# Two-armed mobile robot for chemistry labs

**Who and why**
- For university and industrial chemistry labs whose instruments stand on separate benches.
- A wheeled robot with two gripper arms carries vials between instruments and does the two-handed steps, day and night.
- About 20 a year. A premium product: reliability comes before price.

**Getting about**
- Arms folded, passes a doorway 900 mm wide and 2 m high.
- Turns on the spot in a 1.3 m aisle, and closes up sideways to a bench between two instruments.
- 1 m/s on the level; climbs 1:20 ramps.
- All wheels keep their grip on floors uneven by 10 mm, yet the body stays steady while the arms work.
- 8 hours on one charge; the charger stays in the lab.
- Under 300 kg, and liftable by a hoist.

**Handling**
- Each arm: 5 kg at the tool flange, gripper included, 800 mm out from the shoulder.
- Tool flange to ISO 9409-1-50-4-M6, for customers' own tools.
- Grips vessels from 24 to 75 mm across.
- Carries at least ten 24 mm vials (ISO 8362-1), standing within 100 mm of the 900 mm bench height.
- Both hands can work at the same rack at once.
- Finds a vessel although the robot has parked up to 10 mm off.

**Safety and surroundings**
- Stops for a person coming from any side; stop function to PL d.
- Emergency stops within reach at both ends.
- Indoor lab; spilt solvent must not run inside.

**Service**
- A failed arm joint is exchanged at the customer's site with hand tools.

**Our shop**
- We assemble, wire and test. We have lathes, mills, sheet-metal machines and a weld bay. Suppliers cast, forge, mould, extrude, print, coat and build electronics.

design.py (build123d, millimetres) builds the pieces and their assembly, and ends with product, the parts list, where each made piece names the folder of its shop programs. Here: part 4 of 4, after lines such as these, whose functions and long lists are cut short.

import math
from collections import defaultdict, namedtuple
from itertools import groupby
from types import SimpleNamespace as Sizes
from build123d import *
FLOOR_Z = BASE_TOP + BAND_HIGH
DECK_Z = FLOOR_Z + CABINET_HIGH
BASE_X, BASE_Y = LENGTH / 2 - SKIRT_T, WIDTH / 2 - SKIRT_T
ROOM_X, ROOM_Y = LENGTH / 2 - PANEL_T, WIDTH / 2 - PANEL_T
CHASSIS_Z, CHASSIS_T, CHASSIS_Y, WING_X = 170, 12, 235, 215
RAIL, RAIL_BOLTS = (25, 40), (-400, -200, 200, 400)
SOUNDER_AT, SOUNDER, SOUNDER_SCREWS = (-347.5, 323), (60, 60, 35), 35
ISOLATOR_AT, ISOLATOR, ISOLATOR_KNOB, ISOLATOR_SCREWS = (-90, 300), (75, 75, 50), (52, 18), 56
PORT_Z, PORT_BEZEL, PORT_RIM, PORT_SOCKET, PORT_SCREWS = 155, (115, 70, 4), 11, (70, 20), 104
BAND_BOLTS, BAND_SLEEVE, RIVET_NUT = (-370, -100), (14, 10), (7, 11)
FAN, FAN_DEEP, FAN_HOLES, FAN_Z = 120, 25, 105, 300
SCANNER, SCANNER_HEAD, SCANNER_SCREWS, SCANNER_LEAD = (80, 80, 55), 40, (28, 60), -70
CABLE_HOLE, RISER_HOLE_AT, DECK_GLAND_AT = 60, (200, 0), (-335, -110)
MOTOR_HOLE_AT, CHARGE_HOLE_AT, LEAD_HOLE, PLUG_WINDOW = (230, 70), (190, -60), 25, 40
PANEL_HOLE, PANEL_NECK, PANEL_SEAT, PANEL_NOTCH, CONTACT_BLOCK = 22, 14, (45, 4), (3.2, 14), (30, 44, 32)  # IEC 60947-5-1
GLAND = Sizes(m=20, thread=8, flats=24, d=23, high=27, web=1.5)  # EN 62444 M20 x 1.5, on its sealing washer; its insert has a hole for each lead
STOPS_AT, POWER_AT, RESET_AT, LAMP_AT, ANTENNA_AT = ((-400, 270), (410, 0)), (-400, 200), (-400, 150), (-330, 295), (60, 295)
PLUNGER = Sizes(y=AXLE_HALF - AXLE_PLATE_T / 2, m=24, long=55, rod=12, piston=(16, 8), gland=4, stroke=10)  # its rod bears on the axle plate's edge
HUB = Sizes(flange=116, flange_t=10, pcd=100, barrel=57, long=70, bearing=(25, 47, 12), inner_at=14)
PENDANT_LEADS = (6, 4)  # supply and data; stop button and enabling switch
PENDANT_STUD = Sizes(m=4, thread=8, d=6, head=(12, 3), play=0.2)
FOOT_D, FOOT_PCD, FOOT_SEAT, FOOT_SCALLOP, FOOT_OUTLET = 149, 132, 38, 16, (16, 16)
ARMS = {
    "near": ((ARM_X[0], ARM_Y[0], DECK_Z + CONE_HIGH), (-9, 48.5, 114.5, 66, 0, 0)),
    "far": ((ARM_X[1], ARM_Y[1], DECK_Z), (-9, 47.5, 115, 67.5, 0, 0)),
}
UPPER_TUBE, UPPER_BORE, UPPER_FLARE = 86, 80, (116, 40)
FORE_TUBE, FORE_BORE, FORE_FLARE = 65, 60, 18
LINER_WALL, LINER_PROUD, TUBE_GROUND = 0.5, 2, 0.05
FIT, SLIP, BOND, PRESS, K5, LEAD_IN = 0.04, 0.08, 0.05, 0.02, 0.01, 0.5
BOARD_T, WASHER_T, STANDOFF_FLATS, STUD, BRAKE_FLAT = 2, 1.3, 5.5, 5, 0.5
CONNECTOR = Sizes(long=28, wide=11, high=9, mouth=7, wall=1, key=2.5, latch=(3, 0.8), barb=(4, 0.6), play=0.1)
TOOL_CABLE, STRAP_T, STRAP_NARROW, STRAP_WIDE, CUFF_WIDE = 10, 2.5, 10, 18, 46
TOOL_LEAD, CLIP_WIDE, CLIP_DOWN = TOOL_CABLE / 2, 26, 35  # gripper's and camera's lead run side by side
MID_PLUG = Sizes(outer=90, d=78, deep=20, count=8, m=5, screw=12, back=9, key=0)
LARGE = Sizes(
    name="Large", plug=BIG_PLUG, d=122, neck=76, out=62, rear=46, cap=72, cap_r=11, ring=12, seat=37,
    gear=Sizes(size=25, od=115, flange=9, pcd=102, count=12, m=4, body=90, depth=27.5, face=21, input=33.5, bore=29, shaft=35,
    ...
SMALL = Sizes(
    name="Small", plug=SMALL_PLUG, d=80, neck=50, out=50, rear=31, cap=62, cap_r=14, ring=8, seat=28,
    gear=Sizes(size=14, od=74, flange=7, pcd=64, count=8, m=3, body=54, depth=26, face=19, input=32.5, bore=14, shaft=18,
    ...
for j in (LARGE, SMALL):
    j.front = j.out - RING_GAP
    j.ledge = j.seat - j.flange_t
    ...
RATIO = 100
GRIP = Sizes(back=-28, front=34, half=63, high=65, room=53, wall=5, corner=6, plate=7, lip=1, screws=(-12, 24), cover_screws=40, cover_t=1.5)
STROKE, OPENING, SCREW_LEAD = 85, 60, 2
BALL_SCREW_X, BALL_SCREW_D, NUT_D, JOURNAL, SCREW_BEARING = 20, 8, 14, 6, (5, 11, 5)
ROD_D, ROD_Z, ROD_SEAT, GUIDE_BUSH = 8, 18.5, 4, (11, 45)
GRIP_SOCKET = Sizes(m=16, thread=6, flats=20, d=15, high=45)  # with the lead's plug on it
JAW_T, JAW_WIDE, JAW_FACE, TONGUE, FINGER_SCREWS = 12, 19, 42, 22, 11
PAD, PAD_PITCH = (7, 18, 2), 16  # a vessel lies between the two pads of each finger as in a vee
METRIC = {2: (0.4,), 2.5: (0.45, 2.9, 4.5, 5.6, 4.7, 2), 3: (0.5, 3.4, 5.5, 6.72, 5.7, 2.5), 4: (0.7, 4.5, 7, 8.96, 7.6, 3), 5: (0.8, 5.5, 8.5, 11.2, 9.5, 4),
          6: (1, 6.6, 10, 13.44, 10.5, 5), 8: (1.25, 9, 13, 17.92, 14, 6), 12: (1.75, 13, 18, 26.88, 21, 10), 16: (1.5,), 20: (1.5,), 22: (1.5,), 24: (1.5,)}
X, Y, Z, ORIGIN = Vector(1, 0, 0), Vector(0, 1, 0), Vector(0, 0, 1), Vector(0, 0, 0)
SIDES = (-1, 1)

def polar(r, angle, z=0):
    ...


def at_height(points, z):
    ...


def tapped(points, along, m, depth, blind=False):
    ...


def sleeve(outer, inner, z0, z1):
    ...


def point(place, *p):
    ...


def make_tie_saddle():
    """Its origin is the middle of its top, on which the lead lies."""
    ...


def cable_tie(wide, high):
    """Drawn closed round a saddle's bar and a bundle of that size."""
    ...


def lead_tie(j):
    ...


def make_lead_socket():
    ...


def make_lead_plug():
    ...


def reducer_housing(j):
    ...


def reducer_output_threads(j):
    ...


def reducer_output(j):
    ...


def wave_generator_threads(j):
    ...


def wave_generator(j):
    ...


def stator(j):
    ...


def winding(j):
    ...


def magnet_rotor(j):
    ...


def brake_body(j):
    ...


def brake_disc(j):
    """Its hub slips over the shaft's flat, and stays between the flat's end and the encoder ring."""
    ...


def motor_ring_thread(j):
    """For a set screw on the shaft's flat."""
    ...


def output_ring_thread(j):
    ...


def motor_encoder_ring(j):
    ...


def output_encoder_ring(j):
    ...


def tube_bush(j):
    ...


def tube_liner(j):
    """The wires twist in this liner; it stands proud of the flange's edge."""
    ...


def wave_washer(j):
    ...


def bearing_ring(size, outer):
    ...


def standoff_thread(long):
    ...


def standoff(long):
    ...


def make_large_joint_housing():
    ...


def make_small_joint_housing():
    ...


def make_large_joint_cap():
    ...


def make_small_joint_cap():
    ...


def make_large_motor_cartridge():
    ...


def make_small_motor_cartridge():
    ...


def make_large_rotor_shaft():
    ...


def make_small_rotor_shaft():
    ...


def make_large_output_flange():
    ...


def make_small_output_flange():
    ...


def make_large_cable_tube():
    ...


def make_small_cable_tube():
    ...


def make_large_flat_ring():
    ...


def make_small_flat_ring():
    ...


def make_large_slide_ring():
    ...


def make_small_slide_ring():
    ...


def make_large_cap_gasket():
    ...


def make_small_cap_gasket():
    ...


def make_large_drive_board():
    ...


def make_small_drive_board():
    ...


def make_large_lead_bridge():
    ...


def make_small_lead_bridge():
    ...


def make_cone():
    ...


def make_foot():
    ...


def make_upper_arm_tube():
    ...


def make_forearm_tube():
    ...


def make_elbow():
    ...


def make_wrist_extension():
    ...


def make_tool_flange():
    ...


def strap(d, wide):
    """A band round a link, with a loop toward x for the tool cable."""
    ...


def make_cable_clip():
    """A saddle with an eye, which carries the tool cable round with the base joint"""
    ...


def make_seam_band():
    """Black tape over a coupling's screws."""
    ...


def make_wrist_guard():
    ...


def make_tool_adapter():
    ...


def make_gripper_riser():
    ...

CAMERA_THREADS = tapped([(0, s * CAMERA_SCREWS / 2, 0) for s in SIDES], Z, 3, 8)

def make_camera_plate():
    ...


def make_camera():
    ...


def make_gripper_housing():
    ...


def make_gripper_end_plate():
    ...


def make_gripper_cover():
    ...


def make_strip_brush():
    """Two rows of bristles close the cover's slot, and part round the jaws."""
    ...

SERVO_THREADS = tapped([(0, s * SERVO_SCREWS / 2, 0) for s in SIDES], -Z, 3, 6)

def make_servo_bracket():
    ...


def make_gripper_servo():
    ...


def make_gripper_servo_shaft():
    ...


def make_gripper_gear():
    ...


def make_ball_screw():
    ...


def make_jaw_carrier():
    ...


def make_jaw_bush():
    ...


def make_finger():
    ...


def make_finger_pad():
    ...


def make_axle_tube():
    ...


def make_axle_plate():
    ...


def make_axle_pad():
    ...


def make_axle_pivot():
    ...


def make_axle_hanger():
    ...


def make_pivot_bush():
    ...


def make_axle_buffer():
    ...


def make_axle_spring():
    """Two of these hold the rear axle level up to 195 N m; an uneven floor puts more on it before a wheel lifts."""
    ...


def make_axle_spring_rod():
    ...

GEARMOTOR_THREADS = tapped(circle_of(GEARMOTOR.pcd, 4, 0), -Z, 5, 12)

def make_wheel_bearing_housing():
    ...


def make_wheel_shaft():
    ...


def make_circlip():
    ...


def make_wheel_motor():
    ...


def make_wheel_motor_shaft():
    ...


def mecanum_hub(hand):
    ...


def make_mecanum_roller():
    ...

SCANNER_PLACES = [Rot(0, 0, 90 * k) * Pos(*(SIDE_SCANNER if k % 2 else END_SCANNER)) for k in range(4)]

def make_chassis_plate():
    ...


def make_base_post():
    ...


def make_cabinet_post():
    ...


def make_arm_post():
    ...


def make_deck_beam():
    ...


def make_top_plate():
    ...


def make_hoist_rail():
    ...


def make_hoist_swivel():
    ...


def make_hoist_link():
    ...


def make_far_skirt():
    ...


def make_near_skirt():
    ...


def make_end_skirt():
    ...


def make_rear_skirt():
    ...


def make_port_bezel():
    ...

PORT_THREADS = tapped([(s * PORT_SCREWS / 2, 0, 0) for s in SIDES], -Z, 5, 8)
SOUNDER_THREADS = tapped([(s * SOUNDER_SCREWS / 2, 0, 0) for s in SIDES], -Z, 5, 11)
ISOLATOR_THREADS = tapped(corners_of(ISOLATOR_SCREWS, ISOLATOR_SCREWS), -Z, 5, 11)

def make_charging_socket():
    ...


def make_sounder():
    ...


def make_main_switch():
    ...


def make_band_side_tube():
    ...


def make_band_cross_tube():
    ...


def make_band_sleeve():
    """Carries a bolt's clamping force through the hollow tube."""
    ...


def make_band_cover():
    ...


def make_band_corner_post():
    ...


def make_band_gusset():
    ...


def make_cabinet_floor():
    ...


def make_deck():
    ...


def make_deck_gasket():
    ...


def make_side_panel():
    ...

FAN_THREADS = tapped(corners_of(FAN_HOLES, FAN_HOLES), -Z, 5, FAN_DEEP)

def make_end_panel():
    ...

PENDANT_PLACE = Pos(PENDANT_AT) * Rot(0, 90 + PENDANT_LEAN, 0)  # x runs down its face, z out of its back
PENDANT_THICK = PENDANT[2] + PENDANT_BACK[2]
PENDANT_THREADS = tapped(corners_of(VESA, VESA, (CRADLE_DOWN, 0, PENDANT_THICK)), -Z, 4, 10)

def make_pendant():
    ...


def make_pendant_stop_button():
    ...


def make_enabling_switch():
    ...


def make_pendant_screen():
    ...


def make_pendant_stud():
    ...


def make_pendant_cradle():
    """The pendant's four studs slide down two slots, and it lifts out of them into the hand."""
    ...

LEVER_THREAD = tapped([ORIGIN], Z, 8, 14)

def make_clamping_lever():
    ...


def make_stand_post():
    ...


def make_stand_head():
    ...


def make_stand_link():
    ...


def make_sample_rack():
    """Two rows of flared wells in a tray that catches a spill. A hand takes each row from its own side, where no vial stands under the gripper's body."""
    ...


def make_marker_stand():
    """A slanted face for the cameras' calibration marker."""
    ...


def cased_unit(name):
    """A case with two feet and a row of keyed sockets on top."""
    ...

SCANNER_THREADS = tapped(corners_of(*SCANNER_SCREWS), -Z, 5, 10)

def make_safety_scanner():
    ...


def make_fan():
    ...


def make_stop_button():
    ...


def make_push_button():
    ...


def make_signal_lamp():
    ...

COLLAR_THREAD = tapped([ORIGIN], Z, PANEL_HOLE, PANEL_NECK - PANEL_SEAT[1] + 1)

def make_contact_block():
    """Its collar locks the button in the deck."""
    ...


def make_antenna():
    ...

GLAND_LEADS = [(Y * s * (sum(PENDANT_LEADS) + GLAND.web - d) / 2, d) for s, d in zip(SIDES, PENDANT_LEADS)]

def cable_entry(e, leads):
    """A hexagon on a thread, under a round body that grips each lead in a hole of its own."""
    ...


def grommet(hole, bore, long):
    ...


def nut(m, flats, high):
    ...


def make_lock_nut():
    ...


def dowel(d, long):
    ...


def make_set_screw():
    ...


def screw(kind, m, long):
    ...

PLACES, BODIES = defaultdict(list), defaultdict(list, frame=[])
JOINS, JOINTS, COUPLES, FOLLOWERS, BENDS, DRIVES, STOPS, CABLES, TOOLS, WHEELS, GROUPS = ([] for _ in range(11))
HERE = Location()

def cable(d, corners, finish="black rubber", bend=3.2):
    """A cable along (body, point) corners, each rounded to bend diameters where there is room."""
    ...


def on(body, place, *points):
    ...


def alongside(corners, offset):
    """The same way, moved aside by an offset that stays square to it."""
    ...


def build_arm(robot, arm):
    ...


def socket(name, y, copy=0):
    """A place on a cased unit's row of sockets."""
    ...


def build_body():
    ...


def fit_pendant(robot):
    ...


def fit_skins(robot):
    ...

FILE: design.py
def wire_body():
    def link(d, start, level, *rest, finish="black rubber"):
        """Out of one socket, across at one height by way of any (x, y) corners, and into the other."""
        *via, end = rest
        cable(d, on("frame", HERE, start, *at_height([start, *via, end], level), end), finish)

    def riser(d, start, low, lane, high, end, *via, finish="black rubber"):
        """The same, from the base up through the cabinet's floor."""
        hole = Vector(RISER_HOLE_AT) + Vector(lane)
        cable(d, on("frame", HERE, *start, *at_height([start[-1], *via, hole], low), *at_height([hole, end], high), end), finish)

    def under_deck(spot, block=True):
        return Vector(*spot, DECK_Z - PANEL_NECK - (CONTACT_BLOCK[2] + 1) * block)

    def power(y):
        return socket("Power unit", y)

    def safety(k):
        return socket("Safety controller", 8 * k - 70)

    def fuse(k):
        return socket("Fuse block", 12 * k - 60)

    def ethernet(k):
        return socket("Router", 15 * k - 62)

    def switch(y):
        stud = Vector(ISOLATOR[2] - BASE_X, y - ISOLATOR_AT[0], ISOLATOR_AT[1])
        return [stud, stud + X * 55]

    for stud, level, end in ((switch(15), 365, socket("Battery", 105)), (switch(-15), 425, power(-58))):
        cable(10, on("frame", HERE, *stud, *at_height([stud[1], end], level), end), "red plastic")
    link(10, socket("Battery", -205), 400, power(-45))
    port, hole = Vector(0, 30 - BASE_Y, PORT_Z), Vector(*CHARGE_HOLE_AT, PORT_Z - 20)
    cable(11, on("frame", HERE, port, port + Y * 60, hole, *at_height([hole, power(58)], 280), power(58)), "red plastic")
    link(8, power(33), 312, (280, -60), (280, 60), socket("Contactor", -20, 0), finish="red plastic")
    link(8, socket("Contactor", 20, 0), 290, socket("Contactor", 5, 1), finish="red plastic")
    link(8, socket("Contactor", 20, 1), 325, (295, 150), (295, -70), power(22), finish="red plastic")
    link(11, power(45), 295, socket("Wheel drive", -25, 1))
    link(11, power(-32), 345, (-200, -180), socket("Wheel drive", -25, 0))
    riser(11, [power(-19)], 385, (-14, -48), 822, socket("Arm controller", 95, 0))
    riser(11, [power(-6)], 365, (-14, 48), 822, socket("Arm controller", -95, 1), (160, -100), (160, 0))
    riser(7, [power(5)], 340, (0, 64), 590, socket("Converter", -65), (250, -60), (250, 30))
    riser(4, [power(13)], 402, (-20, -28), 842, under_deck(POWER_AT))
    riser(4, [power(-39) + X * 6], 414, (6, 48), 600, safety(18), finish="yellow plastic")
    riser(4, [power(-52) + X * 6], 420, (24, -36), 582, socket("Computer", -15))
    riser(4, [socket("Inertial unit", 0)], 378, (6, -55), 600, socket("Computer", 80))
    for copy, s in enumerate(SIDES):
        riser(4, [socket("Wheel drive", 5, copy)], 408, (9 + 9 * s, -40), 618 - 6 * s, socket("Computer", 58 + 7 * s))
    plugs = [point(place, 0, -SCANNER[1] / 2, CHASSIS_Z - 22) for place in SCANNER_PLACES]
    horn = Vector(SOUNDER_AT[0], SOUNDER[2] - BASE_Y, SOUNDER_AT[1])
    watched = [*([plug, point(place, 0, SCANNER_LEAD, plug.Z)] for plug, place in zip(plugs, SCANNER_PLACES)), [horn, horn + Y * 60],
               *([socket("Wheel drive", 30, copy)] for copy in (0, 1)), [socket("Contactor", 0, 0)], [socket("Contactor", -15, 1)]]
    for k, start in enumerate(watched):
        riser(5, start, 334 + 6 * k, (18 * (k % 2), 8 * k - 26), 620 + 6 * k, safety(k))
    for k, place in enumerate(SCANNER_PLACES):
        start = [point(place, 5, y, CHASSIS_Z - 38) for y in (-SCANNER[1] / 2, SCANNER_LEAD - 2)]
        riser(5, start, 361, (-8, 8 * k - 16), 552 + 6 * k, ethernet(2 + k), finish="blue plastic")
    link(5, safety(16), 612, ethernet(7), finish="blue plastic")
    link(5, socket("Computer", 10), 590, (340, -110), ethernet(0), finish="blue plastic")
    link(9, socket("Converter", -35), 600, fuse(10))
    link(6, fuse(0), 700, socket("Computer", 30))
    link(6, fuse(9), 682, safety(9))
    link(4, fuse(7), 574, (260, 30), socket("Router", 56))
    link(4, socket("Router", 66), 760, (100, 255), (100, 272), under_deck(ANTENNA_AT, block=False))
    link(4, safety(14), 800, (-100, 150), under_deck(RESET_AT))
    link(4, safety(15), 806, (100, 240), under_deck(LAMP_AT, block=False))
    for copy, s in enumerate(SIDES):
        link(6, fuse(1 + 7 * copy), 814, (90, s * 70), socket("Arm controller", -78 * s, copy))
        riser(4, [socket("Wheel drive", 45, copy)], 444 + 6 * copy, (-20, 8 * s - 6), 566, fuse(3 + copy))
        link(5, ethernet(1 + 5 * copy), 808, (180, s * 90), socket("Arm controller", -60 * s, copy), finish="blue plastic")
        link(5, safety(10 + copy), 826, (200, s * 115), socket("Arm controller", -35 * s, copy), finish="yellow plastic")
        fan = Vector(s * (ROOM_X - FAN_DEEP / 2), 0, FLOOR_Z + FAN_Z - FAN / 2)
        link(3, fuse(5 + copy), 690, fan)
        link(5, safety(12 + copy), 796, under_deck(STOPS_AT[copy]), finish="yellow plastic")

    # One and a half metres of the pendant's lead lie in a flat coil on the deck, so that it can be used outside the arms' reach.
    # Beside it runs the lead from its stop button and enabling switch, two channels each, to the safety controller.
    gland, plug, across = Vector(*DECK_GLAND_AT, DECK_Z), Vector(90, -90, PENDANT_THICK), sum(PENDANT_LEADS)
    coil = [gland + Vector(110, -46) + polar(102 - 3.6 * k, 90 - 90 * k, across / 2 + 0.5) for k in range(16)]
    shared = (on("frame", HERE, gland + Z * 40, gland + Z * 60, gland + Vector(25, 42, 60), coil[0] - X * 67, *coil)
              + on("pendant", PENDANT_PLACE, plug + Z * 45, plug))
    for s, (spot, d), start in zip(SIDES, GLAND_LEADS, (socket("Arm controller", 10, 0), safety(17))):
        lead = on("frame", Pos(gland + spot), Z * -80, Z * -40, Z * 30) + alongside(shared, Y * s * (across - d) / 2)
        cable(d, on("frame", HERE, start, *at_height([start], lead[0][1].Z)) + lead, bend=20 / d)


ROBOT = build_body()
for arm_name in ARMS:
    build_arm(ROBOT, arm_name)
fit_pendant(ROBOT)
fit_skins(ROBOT)
wire_body()


def copies(name, piece):
    return [place * piece for place in PLACES[name]]


def made(material, finish, *names):
    return {name: {"folder": name.lower().replace(" ", "_"), "material": material, "finish": finish} for name in names}


def bought(what, material, finish, grams, holes=(), stud=None):
    threads = [{"male": False, "d": h.d, "pitch": METRIC[h.d][0], "from": tuple(h.at), "to": tuple(h.at + h.along * h.depth)} for h in holes]
    if stud:
        threads.append({"male": True, "d": stud[0], "pitch": METRIC[stud[0]][0], "from": (0, 0, 0), "to": (0, 0, stud[1])})
    return {"bought": what, "material": material, "finish": finish, "grams": grams, **({"threads": threads} if threads else {})}


def both(piece):
    return f"Large {piece}", f"Small {piece}"


def joint_units(j):
    g, m, b = j.gear, j.motor, j.brake
    reducer = f"strain wave reducer size {g.size}, high-torque series, {RATIO} to 1, {g.torque[0]} N m mean, {g.torque[1]} N m peak, sealed hollow shaft unit with crossed roller bearing"
    motor = f"frameless torque motor {m.od} x {m.stack}, bore {m.bore}, {m.torque} N m, 48 V, wound for 3000 rpm"
    brake = f"thin spring-applied brake {b.torque} N m, 48 V, D bore {j.bearing[0]}, {b.d} x {b.long}"
    pieces = {
        "reducer housing": bought(reducer, "alloy steel", "grey steel", g.grams[0]),
        "reducer output": bought(reducer, "bearing steel", "bright steel", g.grams[1], reducer_output_threads(j)),
        "wave generator": bought(reducer, "alloy steel", "bright steel", g.grams[2], wave_generator_threads(j)),
        "motor stator": bought(motor, "laminated silicon steel", "steel", m.grams[0]),
        "motor winding": bought(motor, "copper, potted", "copper", m.grams[1]),
        "motor rotor": bought(motor, "steel ring with neodymium magnets", "nickel", m.grams[2]),
        "brake body": bought(brake, "steel", "blackened steel", b.grams[0]),
        "brake disc": bought(brake, "steel", "steel", b.grams[1]),
        "motor encoder ring": bought(f"magnetic nonius encoder ring {j.rings[0]}, {j.pole_pairs[0]} pole pairs, on a hub of bore {j.bearing[0]}", "steel", "blackened steel",
                                     j.ring_grams[0], motor_ring_thread(j)),
        "output encoder ring": bought(f"magnetic nonius encoder ring {j.rings[2]}, {j.pole_pairs[1]} pole pairs, on a hub of bore {j.tube[0]}", "steel", "blackened steel",
                                      j.ring_grams[1], output_ring_thread(j)),
        "tube bush": bought(f"PTFE-lined wrapped bush {j.tube[0]} x {j.tube[0] + 2} x 8", "bronze", "bronze", 3),
        "tube liner": bought(f"thin-wall nylon tube {j.tube[1]} x {LINER_WALL}, cut to length", "PA12", "white plastic", round(0.14 * j.tube[1], 1)),
        "wave washer": bought(f"bearing preload wave washer for a {j.bearing[1]} bore, 2.5 high when free", "spring steel", "blackened steel", round(j.bearing[1] / 45, 1)),
        "rotor bearing inner ring": {"bought": f"BEARING {j.bearing_name}"},
        "rotor bearing outer ring": {"bought": f"BEARING {j.bearing_name}"},
    }
    return {f"{j.name} {piece}": entry for piece, entry in pieces.items()}


def arms_to(near, far):
    axes = ("base", "shoulder", "elbow", "wrist 1", "wrist 2", "wrist 3", "grip")
    return {f"{arm} {axis}": value for arm, pose in zip(ARMS, (near, far)) for axis, value in zip(axes, pose)}


if __name__ == "__main__":
    assembly = Compound(children=[
        *copies("Chassis plate", make_chassis_plate()),  # Chassis plate
        *copies("Lead grommet", grommet(LEAD_HOLE, 16, CHASSIS_T)),  # Lead grommet
        *copies("Base post", make_base_post()),  # Base post
        *copies("Axle buffer", make_axle_buffer()),  # Axle buffer
        *copies("Axle spring", make_axle_spring()),  # Axle spring
        *copies("Axle spring rod", make_axle_spring_rod()),  # Axle spring rod
        *copies("Spring nut", nut(PLUNGER.m, 36, 10)),  # Spring nut
        *copies("Axle tube", make_axle_tube()),  # Axle tube
        *copies("Axle plate", make_axle_plate()),  # Axle plate
        *copies("Axle pad", make_axle_pad()),  # Axle pad
        *copies("Wheel shaft", make_wheel_shaft()),  # Wheel shaft
        *copies("Wheel bearing inner ring", bearing_ring(HUB.bearing, outer=False)),  # Wheel bearing inner ring
        *copies("Wheel bearing outer ring", bearing_ring(HUB.bearing, outer=True)),  # Wheel bearing outer ring
        *copies("Wheel bearing housing", make_wheel_bearing_housing()),  # Wheel bearing housing
        *copies("Circlip", make_circlip()),  # Circlip
        *copies("Wheel motor", make_wheel_motor()),  # Wheel motor
        *copies("Wheel motor shaft", make_wheel_motor_shaft()),  # Wheel motor shaft
        *copies("Mecanum roller", make_mecanum_roller()),  # Mecanum roller
        *copies("Right mecanum hub", mecanum_hub(-1)),  # Right mecanum hub
        *copies("Left mecanum hub", mecanum_hub(1)),  # Left mecanum hub
        *copies("Axle pivot", make_axle_pivot()),  # Axle pivot
        *copies("Axle hanger", make_axle_hanger()),  # Axle hanger
        *copies("Pivot bush", make_pivot_bush()),  # Pivot bush
        *copies("Safety scanner", make_safety_scanner()),  # Safety scanner
        *copies("Battery", cased_unit("Battery")),  # Battery
        *copies("Wheel drive", cased_unit("Wheel drive")),  # Wheel drive
        *copies("Power unit", cased_unit("Power unit")),  # Power unit
        *copies("Inertial unit", cased_unit("Inertial unit")),  # Inertial unit
        *copies("Top plate", make_top_plate()),  # Top plate
        *copies("Hoist rail", make_hoist_rail()),  # Hoist rail
        *copies("Band side tube", make_band_side_tube()),  # Band side tube
        *copies("Band cross tube", make_band_cross_tube()),  # Band cross tube
        *copies("Rivet nut", sleeve(RIVET_NUT[0], 5, -RIVET_NUT[1], 0)),  # Rivet nut
        *copies("Band sleeve", make_band_sleeve()),  # Band sleeve
        *copies("Band cover", make_band_cover()),  # Band cover
        *copies("Cabinet floor", make_cabinet_floor()),  # Cabinet floor
        *copies("Band corner post", make_band_corner_post()),  # Band corner post
        *copies("Band gusset", make_band_gusset()),  # Band gusset
        *copies("Cabinet post", make_cabinet_post()),  # Cabinet post
        *copies("Arm post", make_arm_post()),  # Arm post
        *copies("Deck beam", make_deck_beam()),  # Deck beam
        *copies("Arm controller", cased_unit("Arm controller")),  # Arm controller
        *copies("Computer", cased_unit("Computer")),  # Computer
        *copies("Converter", cased_unit("Converter")),  # Converter
        *copies("Safety controller", cased_unit("Safety controller")),  # Safety controller
        *copies("Router", cased_unit("Router")),  # Router
        *copies("Fuse block", cased_unit("Fuse block")),  # Fuse block
        *copies("Deck", make_deck()),  # Deck
        *copies("Deck gasket", make_deck_gasket()),  # Deck gasket
        *copies("Dowel 8x20", dowel(8, 20)),  # Dowel 8x20
        *copies("Cone", make_cone()),  # Cone
        *copies("Stand post", make_stand_post()),  # Stand post
        *copies("Emergency stop button", make_stop_button()),  # Emergency stop button
        *copies("Power button", make_push_button()),  # Power button
        *copies("Reset button", make_push_button()),  # Reset button
        *copies("Stop contact block", make_contact_block()),  # Stop contact block
        *copies("Contact block", make_contact_block()),  # Contact block
        *copies("Signal lamp", make_signal_lamp()),  # Signal lamp
        *copies("Panel nut", nut(PANEL_HOLE, 27, 5)),  # Panel nut
        *copies("Antenna", make_antenna()),  # Antenna
        *copies("Cable gland", cable_entry(GLAND, GLAND_LEADS)),  # Cable gland
        *copies("Tool connector", cable_entry(GRIP_SOCKET, [(ORIGIN, TOOL_LEAD)])),  # Tool connector
        *copies("Sample rack", make_sample_rack()),  # Sample rack
        *copies("Marker stand", make_marker_stand()),  # Marker stand
        *copies("Large reducer housing", reducer_housing(LARGE)),  # Large reducer housing
        *copies("Large reducer output", reducer_output(LARGE)),  # Large reducer output
        *copies("Large wave generator", wave_generator(LARGE)),  # Large wave generator
        *copies("Large rotor shaft", make_large_rotor_shaft()),  # Large rotor shaft
        *copies("Large motor rotor", magnet_rotor(LARGE)),  # Large motor rotor
        *copies("Large tube bush", tube_bush(LARGE)),  # Large tube bush
        *copies("Large tube liner", tube_liner(LARGE)),  # Large tube liner
        *copies("Large rotor bearing inner ring", bearing_ring(LARGE.bearing, outer=False)),  # Large rotor bearing inner ring
        *copies("Large rotor bearing outer ring", bearing_ring(LARGE.bearing, outer=True)),  # Large rotor bearing outer ring
        *copies("Large motor cartridge", make_large_motor_cartridge()),  # Large motor cartridge
        *copies("Large wave washer", wave_washer(LARGE)),  # Large wave washer
        *copies("Large motor stator", stator(LARGE)),  # Large motor stator
        *copies("Large motor winding", winding(LARGE)),  # Large motor winding
        *copies("Large brake body", brake_body(LARGE)),  # Large brake body
        *copies("Large brake disc", brake_disc(LARGE)),  # Large brake disc
        *copies("Large motor encoder ring", motor_encoder_ring(LARGE)),  # Large motor encoder ring
        *copies("Large joint housing", make_large_joint_housing()),  # Large joint housing
        *copies("Large output flange", make_large_output_flange()),  # Large output flange
        *copies("Large cable tube", make_large_cable_tube()),  # Large cable tube
        *copies("Large flat ring", make_large_flat_ring()),  # Large flat ring
        *copies("Large slide ring", make_large_slide_ring()),  # Large slide ring
        *copies("Large output encoder ring", output_encoder_ring(LARGE)),  # Large output encoder ring
        *copies("Standoff M3x25", standoff(25)),  # Standoff M3x25
        *copies("Large drive board", make_large_drive_board()),  # Large drive board
        *copies("Standoff M3x8", standoff(8)),  # Standoff M3x8
        *copies("Tie saddle", make_tie_saddle()),  # Tie saddle
        *copies("Large lead bridge", make_large_lead_bridge()),  # Large lead bridge
        *copies("Large lead tie", lead_tie(LARGE)),  # Large lead tie
        *copies("Lead socket", make_lead_socket()),  # Lead socket
        *copies("Socket tie", cable_tie(CONNECTOR.wide, CONNECTOR.high)),  # Socket tie
        *copies("Lead plug", make_lead_plug()),  # Lead plug
        *copies("Large cap gasket", make_large_cap_gasket()),  # Large cap gasket
        *copies("Large joint cap", make_large_joint_cap()),  # Large joint cap
        *copies("Small reducer housing", reducer_housing(SMALL)),  # Small reducer housing
        *copies("Small reducer output", reducer_output(SMALL)),  # Small reducer output
        *copies("Small wave generator", wave_generator(SMALL)),  # Small wave generator
        *copies("Small rotor shaft", make_small_rotor_shaft()),  # Small rotor shaft
        *copies("Small motor rotor", magnet_rotor(SMALL)),  # Small motor rotor
        *copies("Small tube bush", tube_bush(SMALL)),  # Small tube bush
        *copies("Small tube liner", tube_liner(SMALL)),  # Small tube liner
        *copies("Small rotor bearing inner ring", bearing_ring(SMALL.bearing, outer=False)),  # Small rotor bearing inner ring
        *copies("Small rotor bearing outer ring", bearing_ring(SMALL.bearing, outer=True)),  # Small rotor bearing outer ring
        *copies("Small motor cartridge", make_small_motor_cartridge()),  # Small motor cartridge
        *copies("Small wave washer", wave_washer(SMALL)),  # Small wave washer
        *copies("Small motor stator", stator(SMALL)),  # Small motor stator
        *copies("Small motor winding", winding(SMALL)),  # Small motor winding
        *copies("Small brake body", brake_body(SMALL)),  # Small brake body
        *copies("Small brake disc", brake_disc(SMALL)),  # Small brake disc
        *copies("Small motor encoder ring", motor_encoder_ring(SMALL)),  # Small motor encoder ring
        *copies("Small joint housing", make_small_joint_housing()),  # Small joint housing
        *copies("Small output flange", make_small_output_flange()),  # Small output flange
        *copies("Small cable tube", make_small_cable_tube()),  # Small cable tube
        *copies("Small flat ring", make_small_flat_ring()),  # Small flat ring
        *copies("Small slide ring", make_small_slide_ring()),  # Small slide ring
        *copies("Small output encoder ring", output_encoder_ring(SMALL)),  # Small output encoder ring
        *copies("Standoff M3x20", standoff(20)),  # Standoff M3x20
        *copies("Small drive board", make_small_drive_board()),  # Small drive board
        *copies("Standoff M3x6", standoff(6)),  # Standoff M3x6
        *copies("Small lead bridge", make_small_lead_bridge()),  # Small lead bridge
        *copies("Small lead tie", lead_tie(SMALL)),  # Small lead tie
        *copies("Small cap gasket", make_small_cap_gasket()),  # Small cap gasket
        *copies("Small joint cap", make_small_joint_cap()),  # Small joint cap
        *copies("Foot", make_foot()),  # Foot

        *copies("Foot grommet", grommet(FOOT_OUTLET[0], TOOL_CABLE + 0.5, 18)),  # Foot grommet
        *copies("Upper arm tube", make_upper_arm_tube()),  # Upper arm tube
        *copies("Elbow", make_elbow()),  # Elbow
        *copies("Forearm tube", make_forearm_tube()),  # Forearm tube
        *copies("Wrist extension", make_wrist_extension()),  # Wrist extension
        *copies("Tool flange", make_tool_flange()),  # Tool flange
        *copies("Dowel 6x12", dowel(6, 12)),  # Dowel 6x12
        *copies("Dowel 4x8", dowel(4, 8)),  # Dowel 4x8
        *copies("Dowel 3x10", dowel(3, 10)),  # Dowel 3x10
        *copies("Dowel 3x16", dowel(3, 16)),  # Dowel 3x16
        *copies("Dowel 3x20", dowel(3, 20)),  # Dowel 3x20
        *copies("Set screw M2x6", make_set_screw()),  # Set screw M2x6
        *copies("Tool adapter", make_tool_adapter()),  # Tool adapter
        *copies("Ball screw", make_ball_screw()),  # Ball screw
        *copies("Ball nut", sleeve(NUT_D + 2 * PRESS, BALL_SCREW_D + 0.1, 0, JAW_T)),  # Ball nut
        *copies("Jaw carrier", make_jaw_carrier()),  # Jaw carrier
        *copies("Jaw bush", make_jaw_bush()),  # Jaw bush
        *copies("Gripper gear", make_gripper_gear()),  # Gripper gear
        *copies("Guide rod", sleeve(ROD_D - 0.03, 0, 0.1 - GRIP.half - ROD_SEAT, GRIP.half + ROD_SEAT - 0.1)),  # Guide rod
        *copies("Stop sleeve", sleeve(ROD_D + 2, ROD_D + 0.1, STROKE / 2 + PAD[2] + JAW_T - GRIP.half, 0)),  # Stop sleeve
        *copies("Screw bearing inner ring", bearing_ring(SCREW_BEARING, outer=False)),  # Screw bearing inner ring
        *copies("Screw bearing outer ring", bearing_ring(SCREW_BEARING, outer=True)),  # Screw bearing outer ring
        *copies("Gripper end plate", make_gripper_end_plate()),  # Gripper end plate
        *copies("Gripper servo", make_gripper_servo()),  # Gripper servo
        *copies("Gripper servo shaft", make_gripper_servo_shaft()),  # Gripper servo shaft
        *copies("Servo bracket", make_servo_bracket()),  # Servo bracket
        *copies("Gripper riser", make_gripper_riser()),  # Gripper riser
        *copies("Camera plate", make_camera_plate()),  # Camera plate
        *copies("Camera", make_camera()),  # Camera
        *copies("Gripper housing", make_gripper_housing()),  # Gripper housing
        *copies("Gripper cover", make_gripper_cover()),  # Gripper cover
        *copies("Strip brush", make_strip_brush()),  # Strip brush
        *copies("Finger", make_finger()),  # Finger
        *copies("Finger pad", make_finger_pad()),  # Finger pad
        *copies("Upper arm strap", strap(UPPER_TUBE, STRAP_WIDE)),  # Upper arm strap
        *copies("Seam band", make_seam_band()),  # Seam band
        *copies("Cable clip", make_cable_clip()),  # Cable clip
        *copies("Elbow strap", strap(MID_PLUG.outer, STRAP_NARROW)),  # Elbow strap
        *copies("Wrist guard", make_wrist_guard()),  # Wrist guard
        *copies("Forearm cuff", strap(FORE_TUBE, CUFF_WIDE)),  # Forearm cuff
        *copies("Pendant cradle", make_pendant_cradle()),  # Pendant cradle
        *copies("Stand head", make_stand_head()),  # Stand head
        *copies("Pendant", make_pendant()),  # Pendant
        *copies("Pendant screen", make_pendant_screen()),  # Pendant screen
        *copies("Pendant stop button", make_pendant_stop_button()),  # Pendant stop button
        *copies("Enabling switch", make_enabling_switch()),  # Enabling switch
        *copies("Pendant stud", make_pendant_stud()),  # Pendant stud
        *copies("Clamping lever", make_clamping_lever()),  # Clamping lever
        *copies("Stand link", make_stand_link()),  # Stand link
        *copies("Lock nut M8", make_lock_nut()),  # Lock nut M8
        *copies("Near skirt", make_near_skirt()),  # Near skirt
        *copies("Contactor", cased_unit("Contactor")),  # Contactor
        *copies("Sounder", make_sounder()),  # Sounder
        *copies("Charging socket", make_charging_socket()),  # Charging socket
        *copies("Port bezel", make_port_bezel()),  # Port bezel
        *copies("Hoist swivel", make_hoist_swivel()),  # Hoist swivel
        *copies("Hoist link", make_hoist_link()),  # Hoist link
        *copies("End skirt", make_end_skirt()),  # End skirt
        *copies("Rear skirt", make_rear_skirt()),  # Rear skirt
        *copies("Main switch", make_main_switch()),  # Main switch
        *copies("Side panel", make_side_panel()),  # Side panel
        *copies("End panel", make_end_panel()),  # End panel
        *copies("Fan", make_fan()),  # Fan
        *copies("Far skirt", make_far_skirt()),  # Far skirt
        *copies("Cap screw M8x25", screw("Cap", 8, 25)),  # Cap screw M8x25
        *copies("Cap screw M5x20", screw("Cap", 5, 20)),  # Cap screw M5x20
        *copies("Cap screw M8x20", screw("Cap", 8, 20)),  # Cap screw M8x20
        *copies("Cap screw M6x20", screw("Cap", 6, 20)),  # Cap screw M6x20
        *copies("Countersunk screw M6x25", screw("Countersunk", 6, 25)),  # Countersunk screw M6x25
        *copies("Cap screw M5x8", screw("Cap", 5, 8)),  # Cap screw M5x8
        *copies("Countersunk screw M8x25", screw("Countersunk", 8, 25)),  # Countersunk screw M8x25
        *copies("Button screw M5x12", screw("Button", 5, 12)),  # Button screw M5x12
        *copies("Countersunk screw M5x16", screw("Countersunk", 5, 16)),  # Countersunk screw M5x16
        *copies("Cap screw M8x110", screw("Cap", 8, 110)),  # Cap screw M8x110
        *copies("Cap screw M3x25", screw("Cap", 3, 25)),  # Cap screw M3x25
        *copies("Cap screw M3x16", screw("Cap", 3, 16)),  # Cap screw M3x16
        *copies("Cap screw M4x20", screw("Cap", 4, 20)),  # Cap screw M4x20
        *copies("Cap screw M4x12", screw("Cap", 4, 12)),  # Cap screw M4x12
        *copies("Countersunk screw M3x8", screw("Countersunk", 3, 8)),  # Countersunk screw M3x8
        *copies("Cap screw M2.5x20", screw("Cap", 2.5, 20)),  # Cap screw M2.5x20
        *copies("Cap screw M2.5x12", screw("Cap", 2.5, 12)),  # Cap screw M2.5x12
        *copies("Cap screw M3x10", screw("Cap", 3, 10)),  # Cap screw M3x10
        *copies("Cap screw M8x50", screw("Cap", 8, 50)),  # Cap screw M8x50
        *copies("Countersunk screw M5x20", screw("Countersunk", 5, 20)),  # Countersunk screw M5x20
        *copies("Countersunk screw M5x12", screw("Countersunk", 5, 12)),  # Countersunk screw M5x12
        *copies("Countersunk screw M3x10", screw("Countersunk", 3, 10)),  # Countersunk screw M3x10
        *copies("Countersunk screw M3x12", screw("Countersunk", 3, 12)),  # Countersunk screw M3x12
        *copies("Button screw M3x8", screw("Button", 3, 8)),  # Button screw M3x8
        *copies("Button screw M3x6", screw("Button", 3, 6)),  # Button screw M3x6
        *copies("Cap screw M4x16", screw("Cap", 4, 16)),  # Cap screw M4x16
        *copies("Countersunk screw M4x12", screw("Countersunk", 4, 12)),  # Countersunk screw M4x12
        *copies("Cap screw M3x12", screw("Cap", 3, 12)),  # Cap screw M3x12
        *copies("Cap screw M8x120", screw("Cap", 8, 120)),  # Cap screw M8x120
        *copies("Countersunk screw M8x80", screw("Countersunk", 8, 80)),  # Countersunk screw M8x80
        *copies("Button screw M5x8", screw("Button", 5, 8)),  # Button screw M5x8
        *copies("Button screw M5x16", screw("Button", 5, 16)),  # Button screw M5x16
        *copies("Black button screw M5x12", screw("Button", 5, 12)),  # Black button screw M5x12
    ])

    ALUMINIUM, SHEET = "aluminium 6061-T6", "aluminium 5052-H32"
    STANDARDS = {"Cap": "ISO4762", "Countersunk": "ISO10642", "Button": "ISO7380"}
    GEAR_MOTOR = "brushless servo gear motor 48 V 400 W, planetary gearbox 20 to 1, 22 N m, with encoder and brake"
    MECANUM = "mecanum wheel 200 mm, ten polyurethane rollers on ball bearings, 150 kg"
    GRIP_SERVO = "brushless servo motor 28 mm, 24 V, 0.085 N m, 0.25 N m peak, with encoder, brake and RS-485 controller"
    TWIN_SCREW = "stainless ball screw 8 x 2, left and right hand, with two nuts and their wipers"
    GAS_SPRING = "nitrogen gas spring with threaded body M24 x 1.5, 1000 N when fully out, stroke 10"
    HOIST_RING = "swivel hoist ring M12, 0.5 t"
    TEACH = "teach pendant with 12 inch touch screen, 24 V, emergency stop button (2 NC) and three-position enabling switch (2 channels)"
    LEAD_CONNECTOR = "keyed latching crimp {}, 2 poles 30 A and 2 signal poles"

    product = {
        "name": "Dual-arm mobile laboratory robot (robot chemist) on mecanum wheels",
        "yearly": 20,
        "pieces": {
            **made("aluminium A356", "#70747c paint", *both("joint housing"), "Elbow"),
            **made("PA12", "#d5dde6 plastic", *both("joint cap")),
            **made("PA12", "white plastic", "Sample rack", *both("lead bridge")),
            **made("foam", "black rubber", "Wrist guard"),  # soft polyurethane with a closed skin
            **made(ALUMINIUM, "aluminium", *both("motor cartridge"), *both("output flange"), "Cone", "Foot", "Upper arm tube", "Forearm tube", "Tool flange",
                   "Servo bracket", "Wheel bearing housing", "Chassis plate", "Base post", "Cabinet post", "Arm post", "Deck beam", "Hoist rail", "Port bezel",
                   "Stand post", "Gripper riser"),
            **made(ALUMINIUM, "#70747c paint", "Wrist extension"),
            **made(ALUMINIUM, "black anodised", "Tool adapter", "Camera plate", "Gripper housing", "Gripper end plate", "Gripper cover", "Jaw carrier",
                   "Finger", "Pendant cradle", "Stand head", "Stand link"),
            **made(ALUMINIUM, "black paint", "Top plate", "Cabinet floor"),
            **made(ALUMINIUM, "white paint", "Deck", "Band corner post", "Band gusset"),
            **made(SHEET, "white paint", "Side panel", "End panel", "Marker stand"),
            **made(SHEET, "black paint", "Near skirt", "Far skirt", "End skirt", "Rear skirt", "Band cover"),
            **made("mild steel S235", "black paint", "Axle tube", "Axle plate", "Axle pad", "Axle pivot", "Axle hanger", "Band side tube", "Band cross tube"),
            **made("mild steel S235", "zinc steel", "Band sleeve"),
            **made("steel C45", "blackened steel", "Wheel shaft"),
            **made("aluminium 7075-T6", "aluminium", *both("rotor shaft")),
            **made("stainless steel 304", "stainless steel", *both("cable tube")),
            **made("brass C360", "brass", "Gripper gear"),
            **made("rubber NBR", "black rubber", "Finger pad"),
            **made("foam", "black rubber", *both("flat ring"), *both("cap gasket")),  # closed-cell NBR
            **made("PTFE", "black plastic", *both("slide ring")),
            **made("phosphor bronze", "bronze", "Jaw bush"),
            **made("FR4", "green", *both("drive board")),
            **joint_units(LARGE), **joint_units(SMALL),
            **{name: {"bought": f"{STANDARDS[name.split()[0]]} {name.split()[-1]}", "finish": "zinc steel"} for name in PLACES if name.split()[0] in STANDARDS},
            "Black button screw M5x12": {"bought": "ISO7380 M5x12", "finish": "blackened steel"},
            **{f"Standoff M3x{long}": bought(f"male-female hexagon standoff M3 x {long} + {STUD}, 5.5 across flats, brass", "brass", "brass", round(0.2 * long + 0.3, 1),
                                             standoff_thread(long), (3, -STUD)) for long in LARGE.standoffs + SMALL.standoffs},
            **{f"{name} {ring} ring": {"bought": f"BEARING {size}"} for name, size in (("Wheel bearing", 6005), ("Screw bearing", 685)) for ring in ("inner", "outer")},
            **{name: {"bought": name.replace("Dowel", "ISO2338")} for name in PLACES if name.startswith("Dowel")},
            "Set screw M2x6": {"bought": "ISO4026 M2x6"},
            "Lock nut M8": {"bought": "ISO7040 M8"},
            "Rivet nut": bought("knurled flush rivet nut M5", "steel", "zinc steel", 1.5, tapped([ORIGIN], -Z, 5, RIVET_NUT[1])),
            "Panel nut": bought("panel lock nut M22 x 1.5", "brass", "nickel", 8, tapped([ORIGIN], Z, PANEL_HOLE, 5)),
            "Circlip": {**bought("external circlip DIN 471 25 x 1.2", "spring steel", "blackened steel", 2), "flexible": True},
            "Lead grommet": bought("slit push-in cable grommet for a 25 hole", "rubber EPDM", "black rubber", 3),
            "Foot grommet": bought("slit push-in cable grommet for a 16 hole and two 5 mm leads", "rubber EPDM", "black rubber", 2),
            "Pivot bush": bought("flanged sintered bronze bush 20 x 24 x 14", "sintered bronze", "bronze", 18),
            "Axle buffer": bought("rubber buffer 30 x 15 with M8 stud", "rubber NR", "black rubber", 25, stud=(8, CHASSIS_T)),
            "Axle spring": bought(GAS_SPRING, "steel", "blackened steel", 150, stud=(PLUNGER.m, PLUNGER.long)),
            "Axle spring rod": bought(GAS_SPRING, "steel", "bright steel", 24),
            "Spring nut": bought("thin lock nut M24 x 1.5", "steel", "zinc steel", 52, tapped([ORIGIN], Z, PLUNGER.m, 10)),
            "Wheel motor": bought(GEAR_MOTOR, "steel", "black paint", 2600, GEARMOTOR_THREADS),
            "Wheel motor shaft": bought(GEAR_MOTOR, "steel", "bright steel", 65),
            "Left mecanum hub": bought(MECANUM, "aluminium", "aluminium", 1400),
            "Right mecanum hub": bought(MECANUM, "aluminium", "aluminium", 1400),
            "Mecanum roller": bought(MECANUM, "polyurethane", "#b8963c plastic", 110),
            "Hoist swivel": bought(HOIST_RING, "alloy steel", "#c8322a paint", 190, stud=(12, -RAIL[0])),
            "Hoist link": bought(HOIST_RING, "alloy steel", "#c8322a paint", 140),
            "Gripper servo": bought(GRIP_SERVO, "steel", "black paint", 240, SERVO_THREADS),
            "Gripper servo shaft": bought(GRIP_SERVO, "steel", "bright steel", 8),
            "Ball screw": bought(TWIN_SCREW, "stainless steel 440C, hardened", "bright steel", 48),
            "Ball nut": bought(TWIN_SCREW, "stainless steel 440C, hardened", "bright steel", 10),
            "Guide rod": bought("hardened and ground stainless shaft 8 e7 x 134", "stainless steel 440C, hardened", "bright steel", 52),
            "Stop sleeve": bought("spacer sleeve 8.1 x 10 x 6.5", "steel", "zinc steel", 1.4),
            "Camera": bought("depth camera 90 x 25 x 25, USB 3, 5 V 2 W", "aluminium", "#8a8d94 paint", 72, CAMERA_THREADS),
            **{name: bought(f"hook-and-loop strap {wide} wide with cable loop, for a {d} tube", "fabric", "black fabric", grams) for name, d, wide, grams in
               (("Upper arm strap", UPPER_TUBE, STRAP_WIDE, 10), ("Elbow strap", MID_PLUG.outer, STRAP_NARROW, 6), ("Forearm cuff", FORE_TUBE, CUFF_WIDE, 20))},
            "Seam band": bought("self-adhesive rubber tape 12 x 1, cut to length", "rubber EPDM", "black rubber", 5),
            **{name: {**bought("heat-stabilised nylon tie, 2.5 wide, 80 N, drawn tight and cut flush", "PA66", "black plastic", 0.2), "flexible": True}
               for name in (*both("lead tie"), "Socket tie")},
            "Tie saddle": bought("cable tie saddle 8 x 8 x 6, for an M3 screw or adhesive", "PA66", "white plastic", 0.3),
            "Lead socket": bought(LEAD_CONNECTOR.format("socket"), "PA66", "yellow plastic", 4),
            "Lead plug": bought(LEAD_CONNECTOR.format("plug"), "PA66", "yellow plastic", 3),
            "Cable clip": bought("self-adhesive cable saddle for a 10 bundle", "PA6", "black plastic", 3),
            "Deck gasket": bought("self-adhesive closed-cell EPDM foam tape 8 x 3, cut to length", "foam", "white plastic", 12),
            "Strip brush": {**bought("self-adhesive double strip brush 125 x 36", "PA6", "black plastic", 4), "flexible": True},
            "Tool connector": bought("M12 panel socket, 5 poles, A-coded, on an M16 x 1.5 thread, with the lead's plug", "brass", "black plastic", 24, stud=(GRIP_SOCKET.m, -GRIP_SOCKET.thread)),
            "Pendant stud": bought("shoulder screw M4, shoulder 6 x 4.2, head 12", "stainless steel 304", "stainless steel", 4, stud=(PENDANT_STUD.m, -PENDANT_STUD.thread)),
            "Clamping lever": bought("adjustable clamping lever with female thread M8, lever 63 mm", "zinc", "chrome", 75, LEVER_THREAD),
            "Pendant": bought(TEACH, "PC-ABS", "#c9ccd4 plastic", 1650, PENDANT_THREADS),
            "Pendant screen": bought(TEACH, "glass", "black plastic", 110),
            "Pendant stop button": bought(TEACH, "PC", "red plastic", 25),
            "Enabling switch": bought(TEACH, "PC", "black plastic", 20),
            "Battery": bought("lithium iron phosphate battery 48 V 80 Ah with protection board, thermistor and 100 A fuse", "steel", "#27406e paint", 33000),
            "Wheel drive": bought("two-axis servo drive 48 V, 2 x 30 A peak, with brake outputs, safe torque off and 24 V logic input", "aluminium", "black paint", 650),
            "Power unit": bought("power management unit 48 V 100 A with on-off relay, fuses, charge relay, pilot output and charge gauge", "aluminium", "grey paint", 800),
            "Inertial unit": bought("inertial measuring unit, USB, 5 V", "aluminium", "orange paint", 50),
            "Arm controller": bought("six-axis arm controller, 48 V DC limited to 25 A, with brake chopper and resistor, two safety channels, 24 V logic input and tool supply", "steel", "light grey paint", 12000),
            "Computer": bought("fanless industrial computer 24 V 60 W", "aluminium", "dark grey paint", 2200),
            "Converter": bought("DC converter 48 V to 24 V, 480 W", "aluminium", "aluminium", 1000),
            "Safety controller": bought("two-channel safety controller 24 V, PL d, with speed monitor and Ethernet gateway", "PC", "yellow plastic", 600),
            "Router": bought("wireless router with eight-port Ethernet switch, 24 V", "aluminium", "dark grey paint", 450),
            "Fuse block": bought("electronic fuse block 24 V 20 A, ten current-limiting outputs, each set from 1 to 6 A", "PA66", "grey plastic", 220),
            "Contactor": bought("DC safety contactor 48 V 100 A, 24 V coil, with mirror contact", "PBT-GF30", "black plastic", 450),
            "Main switch": bought("lockable battery isolating switch 48 V 200 A", "PBT-GF30", "red plastic", 300, ISOLATOR_THREADS),
            "Sounder": bought("warning sounder 24 V 1 W", "ABS", "black plastic", 80, SOUNDER_THREADS),
            "Charging socket": bought("panel charging socket 48 V 30 A, with pilot contact", "PBT-GF30", "black plastic", 90, PORT_THREADS),
            "Safety scanner": bought("safety laser scanner 80 x 80 x 95, 270 degrees, 24 V 6 W, with switched fields and scan data over Ethernet", "aluminium", "yellow paint", 800, SCANNER_THREADS),
            "Fan": bought("fan 120 x 25, 24 V 3 W, with threaded inserts", "PBT-GF30", "black plastic", 160, FAN_THREADS),
            **{name: bought(what, "PC", f"{colour} plastic", grams, stud=(PANEL_HOLE, -PANEL_NECK)) for name, what, colour, grams in
               (("Emergency stop button", "emergency stop button 22 mm, 40 mm head, twist release, sealed", "red", 45),
                ("Power button", "push button 22 mm, flush, sealed", "green", 20), ("Reset button", "push button 22 mm, flush, sealed", "blue", 20),
                ("Signal lamp", "LED beacon for a 22 mm hole, 24 V 1 W, sealed", "orange", 60))},
            "Stop contact block": bought("contact block on its locking collar, 2 NC", "PA6", "black plastic", 40, COLLAR_THREAD),
            "Contact block": bought("contact block on its locking collar, 1 NO", "PA6", "black plastic", 30, COLLAR_THREAD),
            "Antenna": bought("puck antenna 2.4 and 5 GHz", "ABS", "black plastic", 50, stud=(PANEL_HOLE, -PANEL_NECK)),
            "Cable gland": bought("cable gland M20 x 1.5 with a two-hole sealing insert, for a 6 and a 4 mm cable", "PA6", "black plastic", 12, stud=(GLAND.m, -GLAND.thread)),
        },
        "bodies": BODIES,
        # Every screw without a lock nut goes in with medium thread lock. "glue" between metal parts is anaerobic retaining compound.
        "joins": JOINS,
        # Each arm joint turns 360 degrees each way; the controllers stop it sooner where it would meet a link, the other arm or the deck.
        # The three wrists draw on one loop of the tool cable, so the controllers also keep the sum of their angles within one turn.
        # A joint is zeroed in a fixture that takes its neck's notch and its output's pin, and its board keeps that offset.
        "joints": JOINTS,
        "stops": STOPS,
        "couples": COUPLES,
        "followers": FOLLOWERS,
        "bends": BENDS,
        # With gripper and camera (1.8 kg) and 3.2 kg in the pads, a shoulder holds up to 124 N m and a first wrist 13.6 N m.
        # A grip's force is that of both jaws together: each presses with half of it, less its bush's friction.
        "drives": DRIVES,
        "tools": TOOLS,
        "rolls": {"along": [1, 0, 0], "wheels": WHEELS},  # it travels with its arms folded, also sideways and turning on the spot
        # Rails
        #   48 V, 100 A: battery, main switch, power unit (red and black, 25 mm2 each); the charging socket feeds the power unit with 30 A (2 x 4 mm2 and a pilot pair).
        #   The power button works the power unit's relay, ahead of both rails below. There is no mains on board: the charger stands outside.
        #   48 V drive rail, 100 A: power unit, both contactors in series and back (16 mm2), then by fused cables of 2 x 4 mm2
        #   to each wheel drive (30 A) and arm controller (25 A). An arm controller shares its 25 A out among the joints;
        #   its brake chopper takes what they give back while the contactors are open.
        #   24 V, 20 A: converter, ahead of the contactors, to the fuse block (2 x 2.5 mm2). That limits and trips each branch alone:
        #   computer 4 A, safety controller with the scanners 4 A and each arm controller's logic 5 A (0.75 mm2);
        #   each wheel drive's logic 2 A, router 1 A and each fan 1 A (0.25 mm2).
        #   24 V, 2 A: each arm controller to its gripper, and the near one to the pendant. 5 V: the computer's USB ports.
        # Loads
        #   Joint motors (16 A peak in large joints, 4 A in small): the bridge on the joint's own board, by the orange three-core lead.
        #   Joint brakes: two low-side switches in series on the board, by the blue two-core lead. Both encoder rings: read by nonius chips under the board.
        #   Each board has two processors, each with its own encoder and bus transceiver, which check each other. One runs the bridge and one brake switch;
        #   the other switches the gate drivers' supply and the second brake switch. Either alone takes the torque off and applies the brake.
        #   Joint boards: red 48 V and black return, 4 mm2 up to the elbow, and 1.5 mm2 behind that board's 15 A fuse; white RS-485 pair.
        #   A board comes with its leads soldered in. The tube's lead is threaded before its contacts go into their socket, and is tied at both ends
        #   with 4 of slack, of which a turn takes under 2. The joint is then capped and tested; each coupling and the foot has one keyed, latched plug.
        #   Wheel motors with their brakes and encoders: the wheel drive of their axle, by an orange hybrid cable, plugged through the axle's window.
        #   Gripper servo: its arm controller, by a lead with 24 V and RS-485. Camera: the computer, by an active USB 3 lead beside that one.
        #   Inertial unit, wheel drives and the power unit's charge gauge: the computer. Lamp, sounder and reset button: the safety controller.
        #   Ethernet (blue): computer, arm controllers, safety controller and all four scanners to the router. The computer maps and steers by their scans.
        #   It asks for the travel or the docking field; the safety controller grants it by the wheels' speed, which it reads over each drive's torque-off cable.
        #   Scanners' safety outputs: the safety controller, which halts the arms (yellow, two channels) and takes the wheels' torque off; the grip stays on.
        #   It drops both contactors unless both channels of each arm report standstill within 0.5 s and keep it.
        #   Stop buttons on the deck (yellow) and the pendant (its thinner lead): the same, and it drops both contactors, whose mirror contacts it watches, until it is reset.
        #   Enabling switch (that lead too): the safety controller lets the pendant move arms or wheels only while it is held in its middle position.
        #   Charging socket's pilot contact: through the power unit to the safety controller (yellow), which keeps the wheels' torque off while a plug is in.
        "cables": CABLES,
        "order": GROUPS + ROBOT.steps,
        "show": [
            {"move": {"roll": 400}, "seconds": 1.2},
            {"move": arms_to((10, -30, 10, 0, 0, 0, 12), (-10, -30, 10, 0, 0, 0, 12)), "seconds": 0.8},
            {"move": arms_to((170, -5, 25, 30, 0, 180, 12), (-155, -20, 20, 40, 0, 180, 12)), "seconds": 1.6},
            {"move": {"near grip": -18, "far grip": -18}, "seconds": 0.4},
            {"move": arms_to((195, -20, 10, 30, 100, 180, -18), (-165, -28, 15, 43, 10, 150, -18)), "seconds": 1.2},
            {"move": arms_to((10, -30, 10, 0, 0, 0, -18), (-10, -30, 10, 0, 0, 0, -18)), "seconds": 1.6},
            {"move": arms_to((0,) * 7, (0,) * 7), "seconds": 0.8},
        ],
        # The mass is an estimate: 233 kg for base, cabinet, arms and tools, and 3 kg for the pendant on its stand.
        "spec": {"grams": 236000, "volts": 48, "watts": 350, "run_hours": 8, "mates": [["Tool flange-1", "PCD 50"], ["Tool flange-2", "PCD 50"]]},
    }
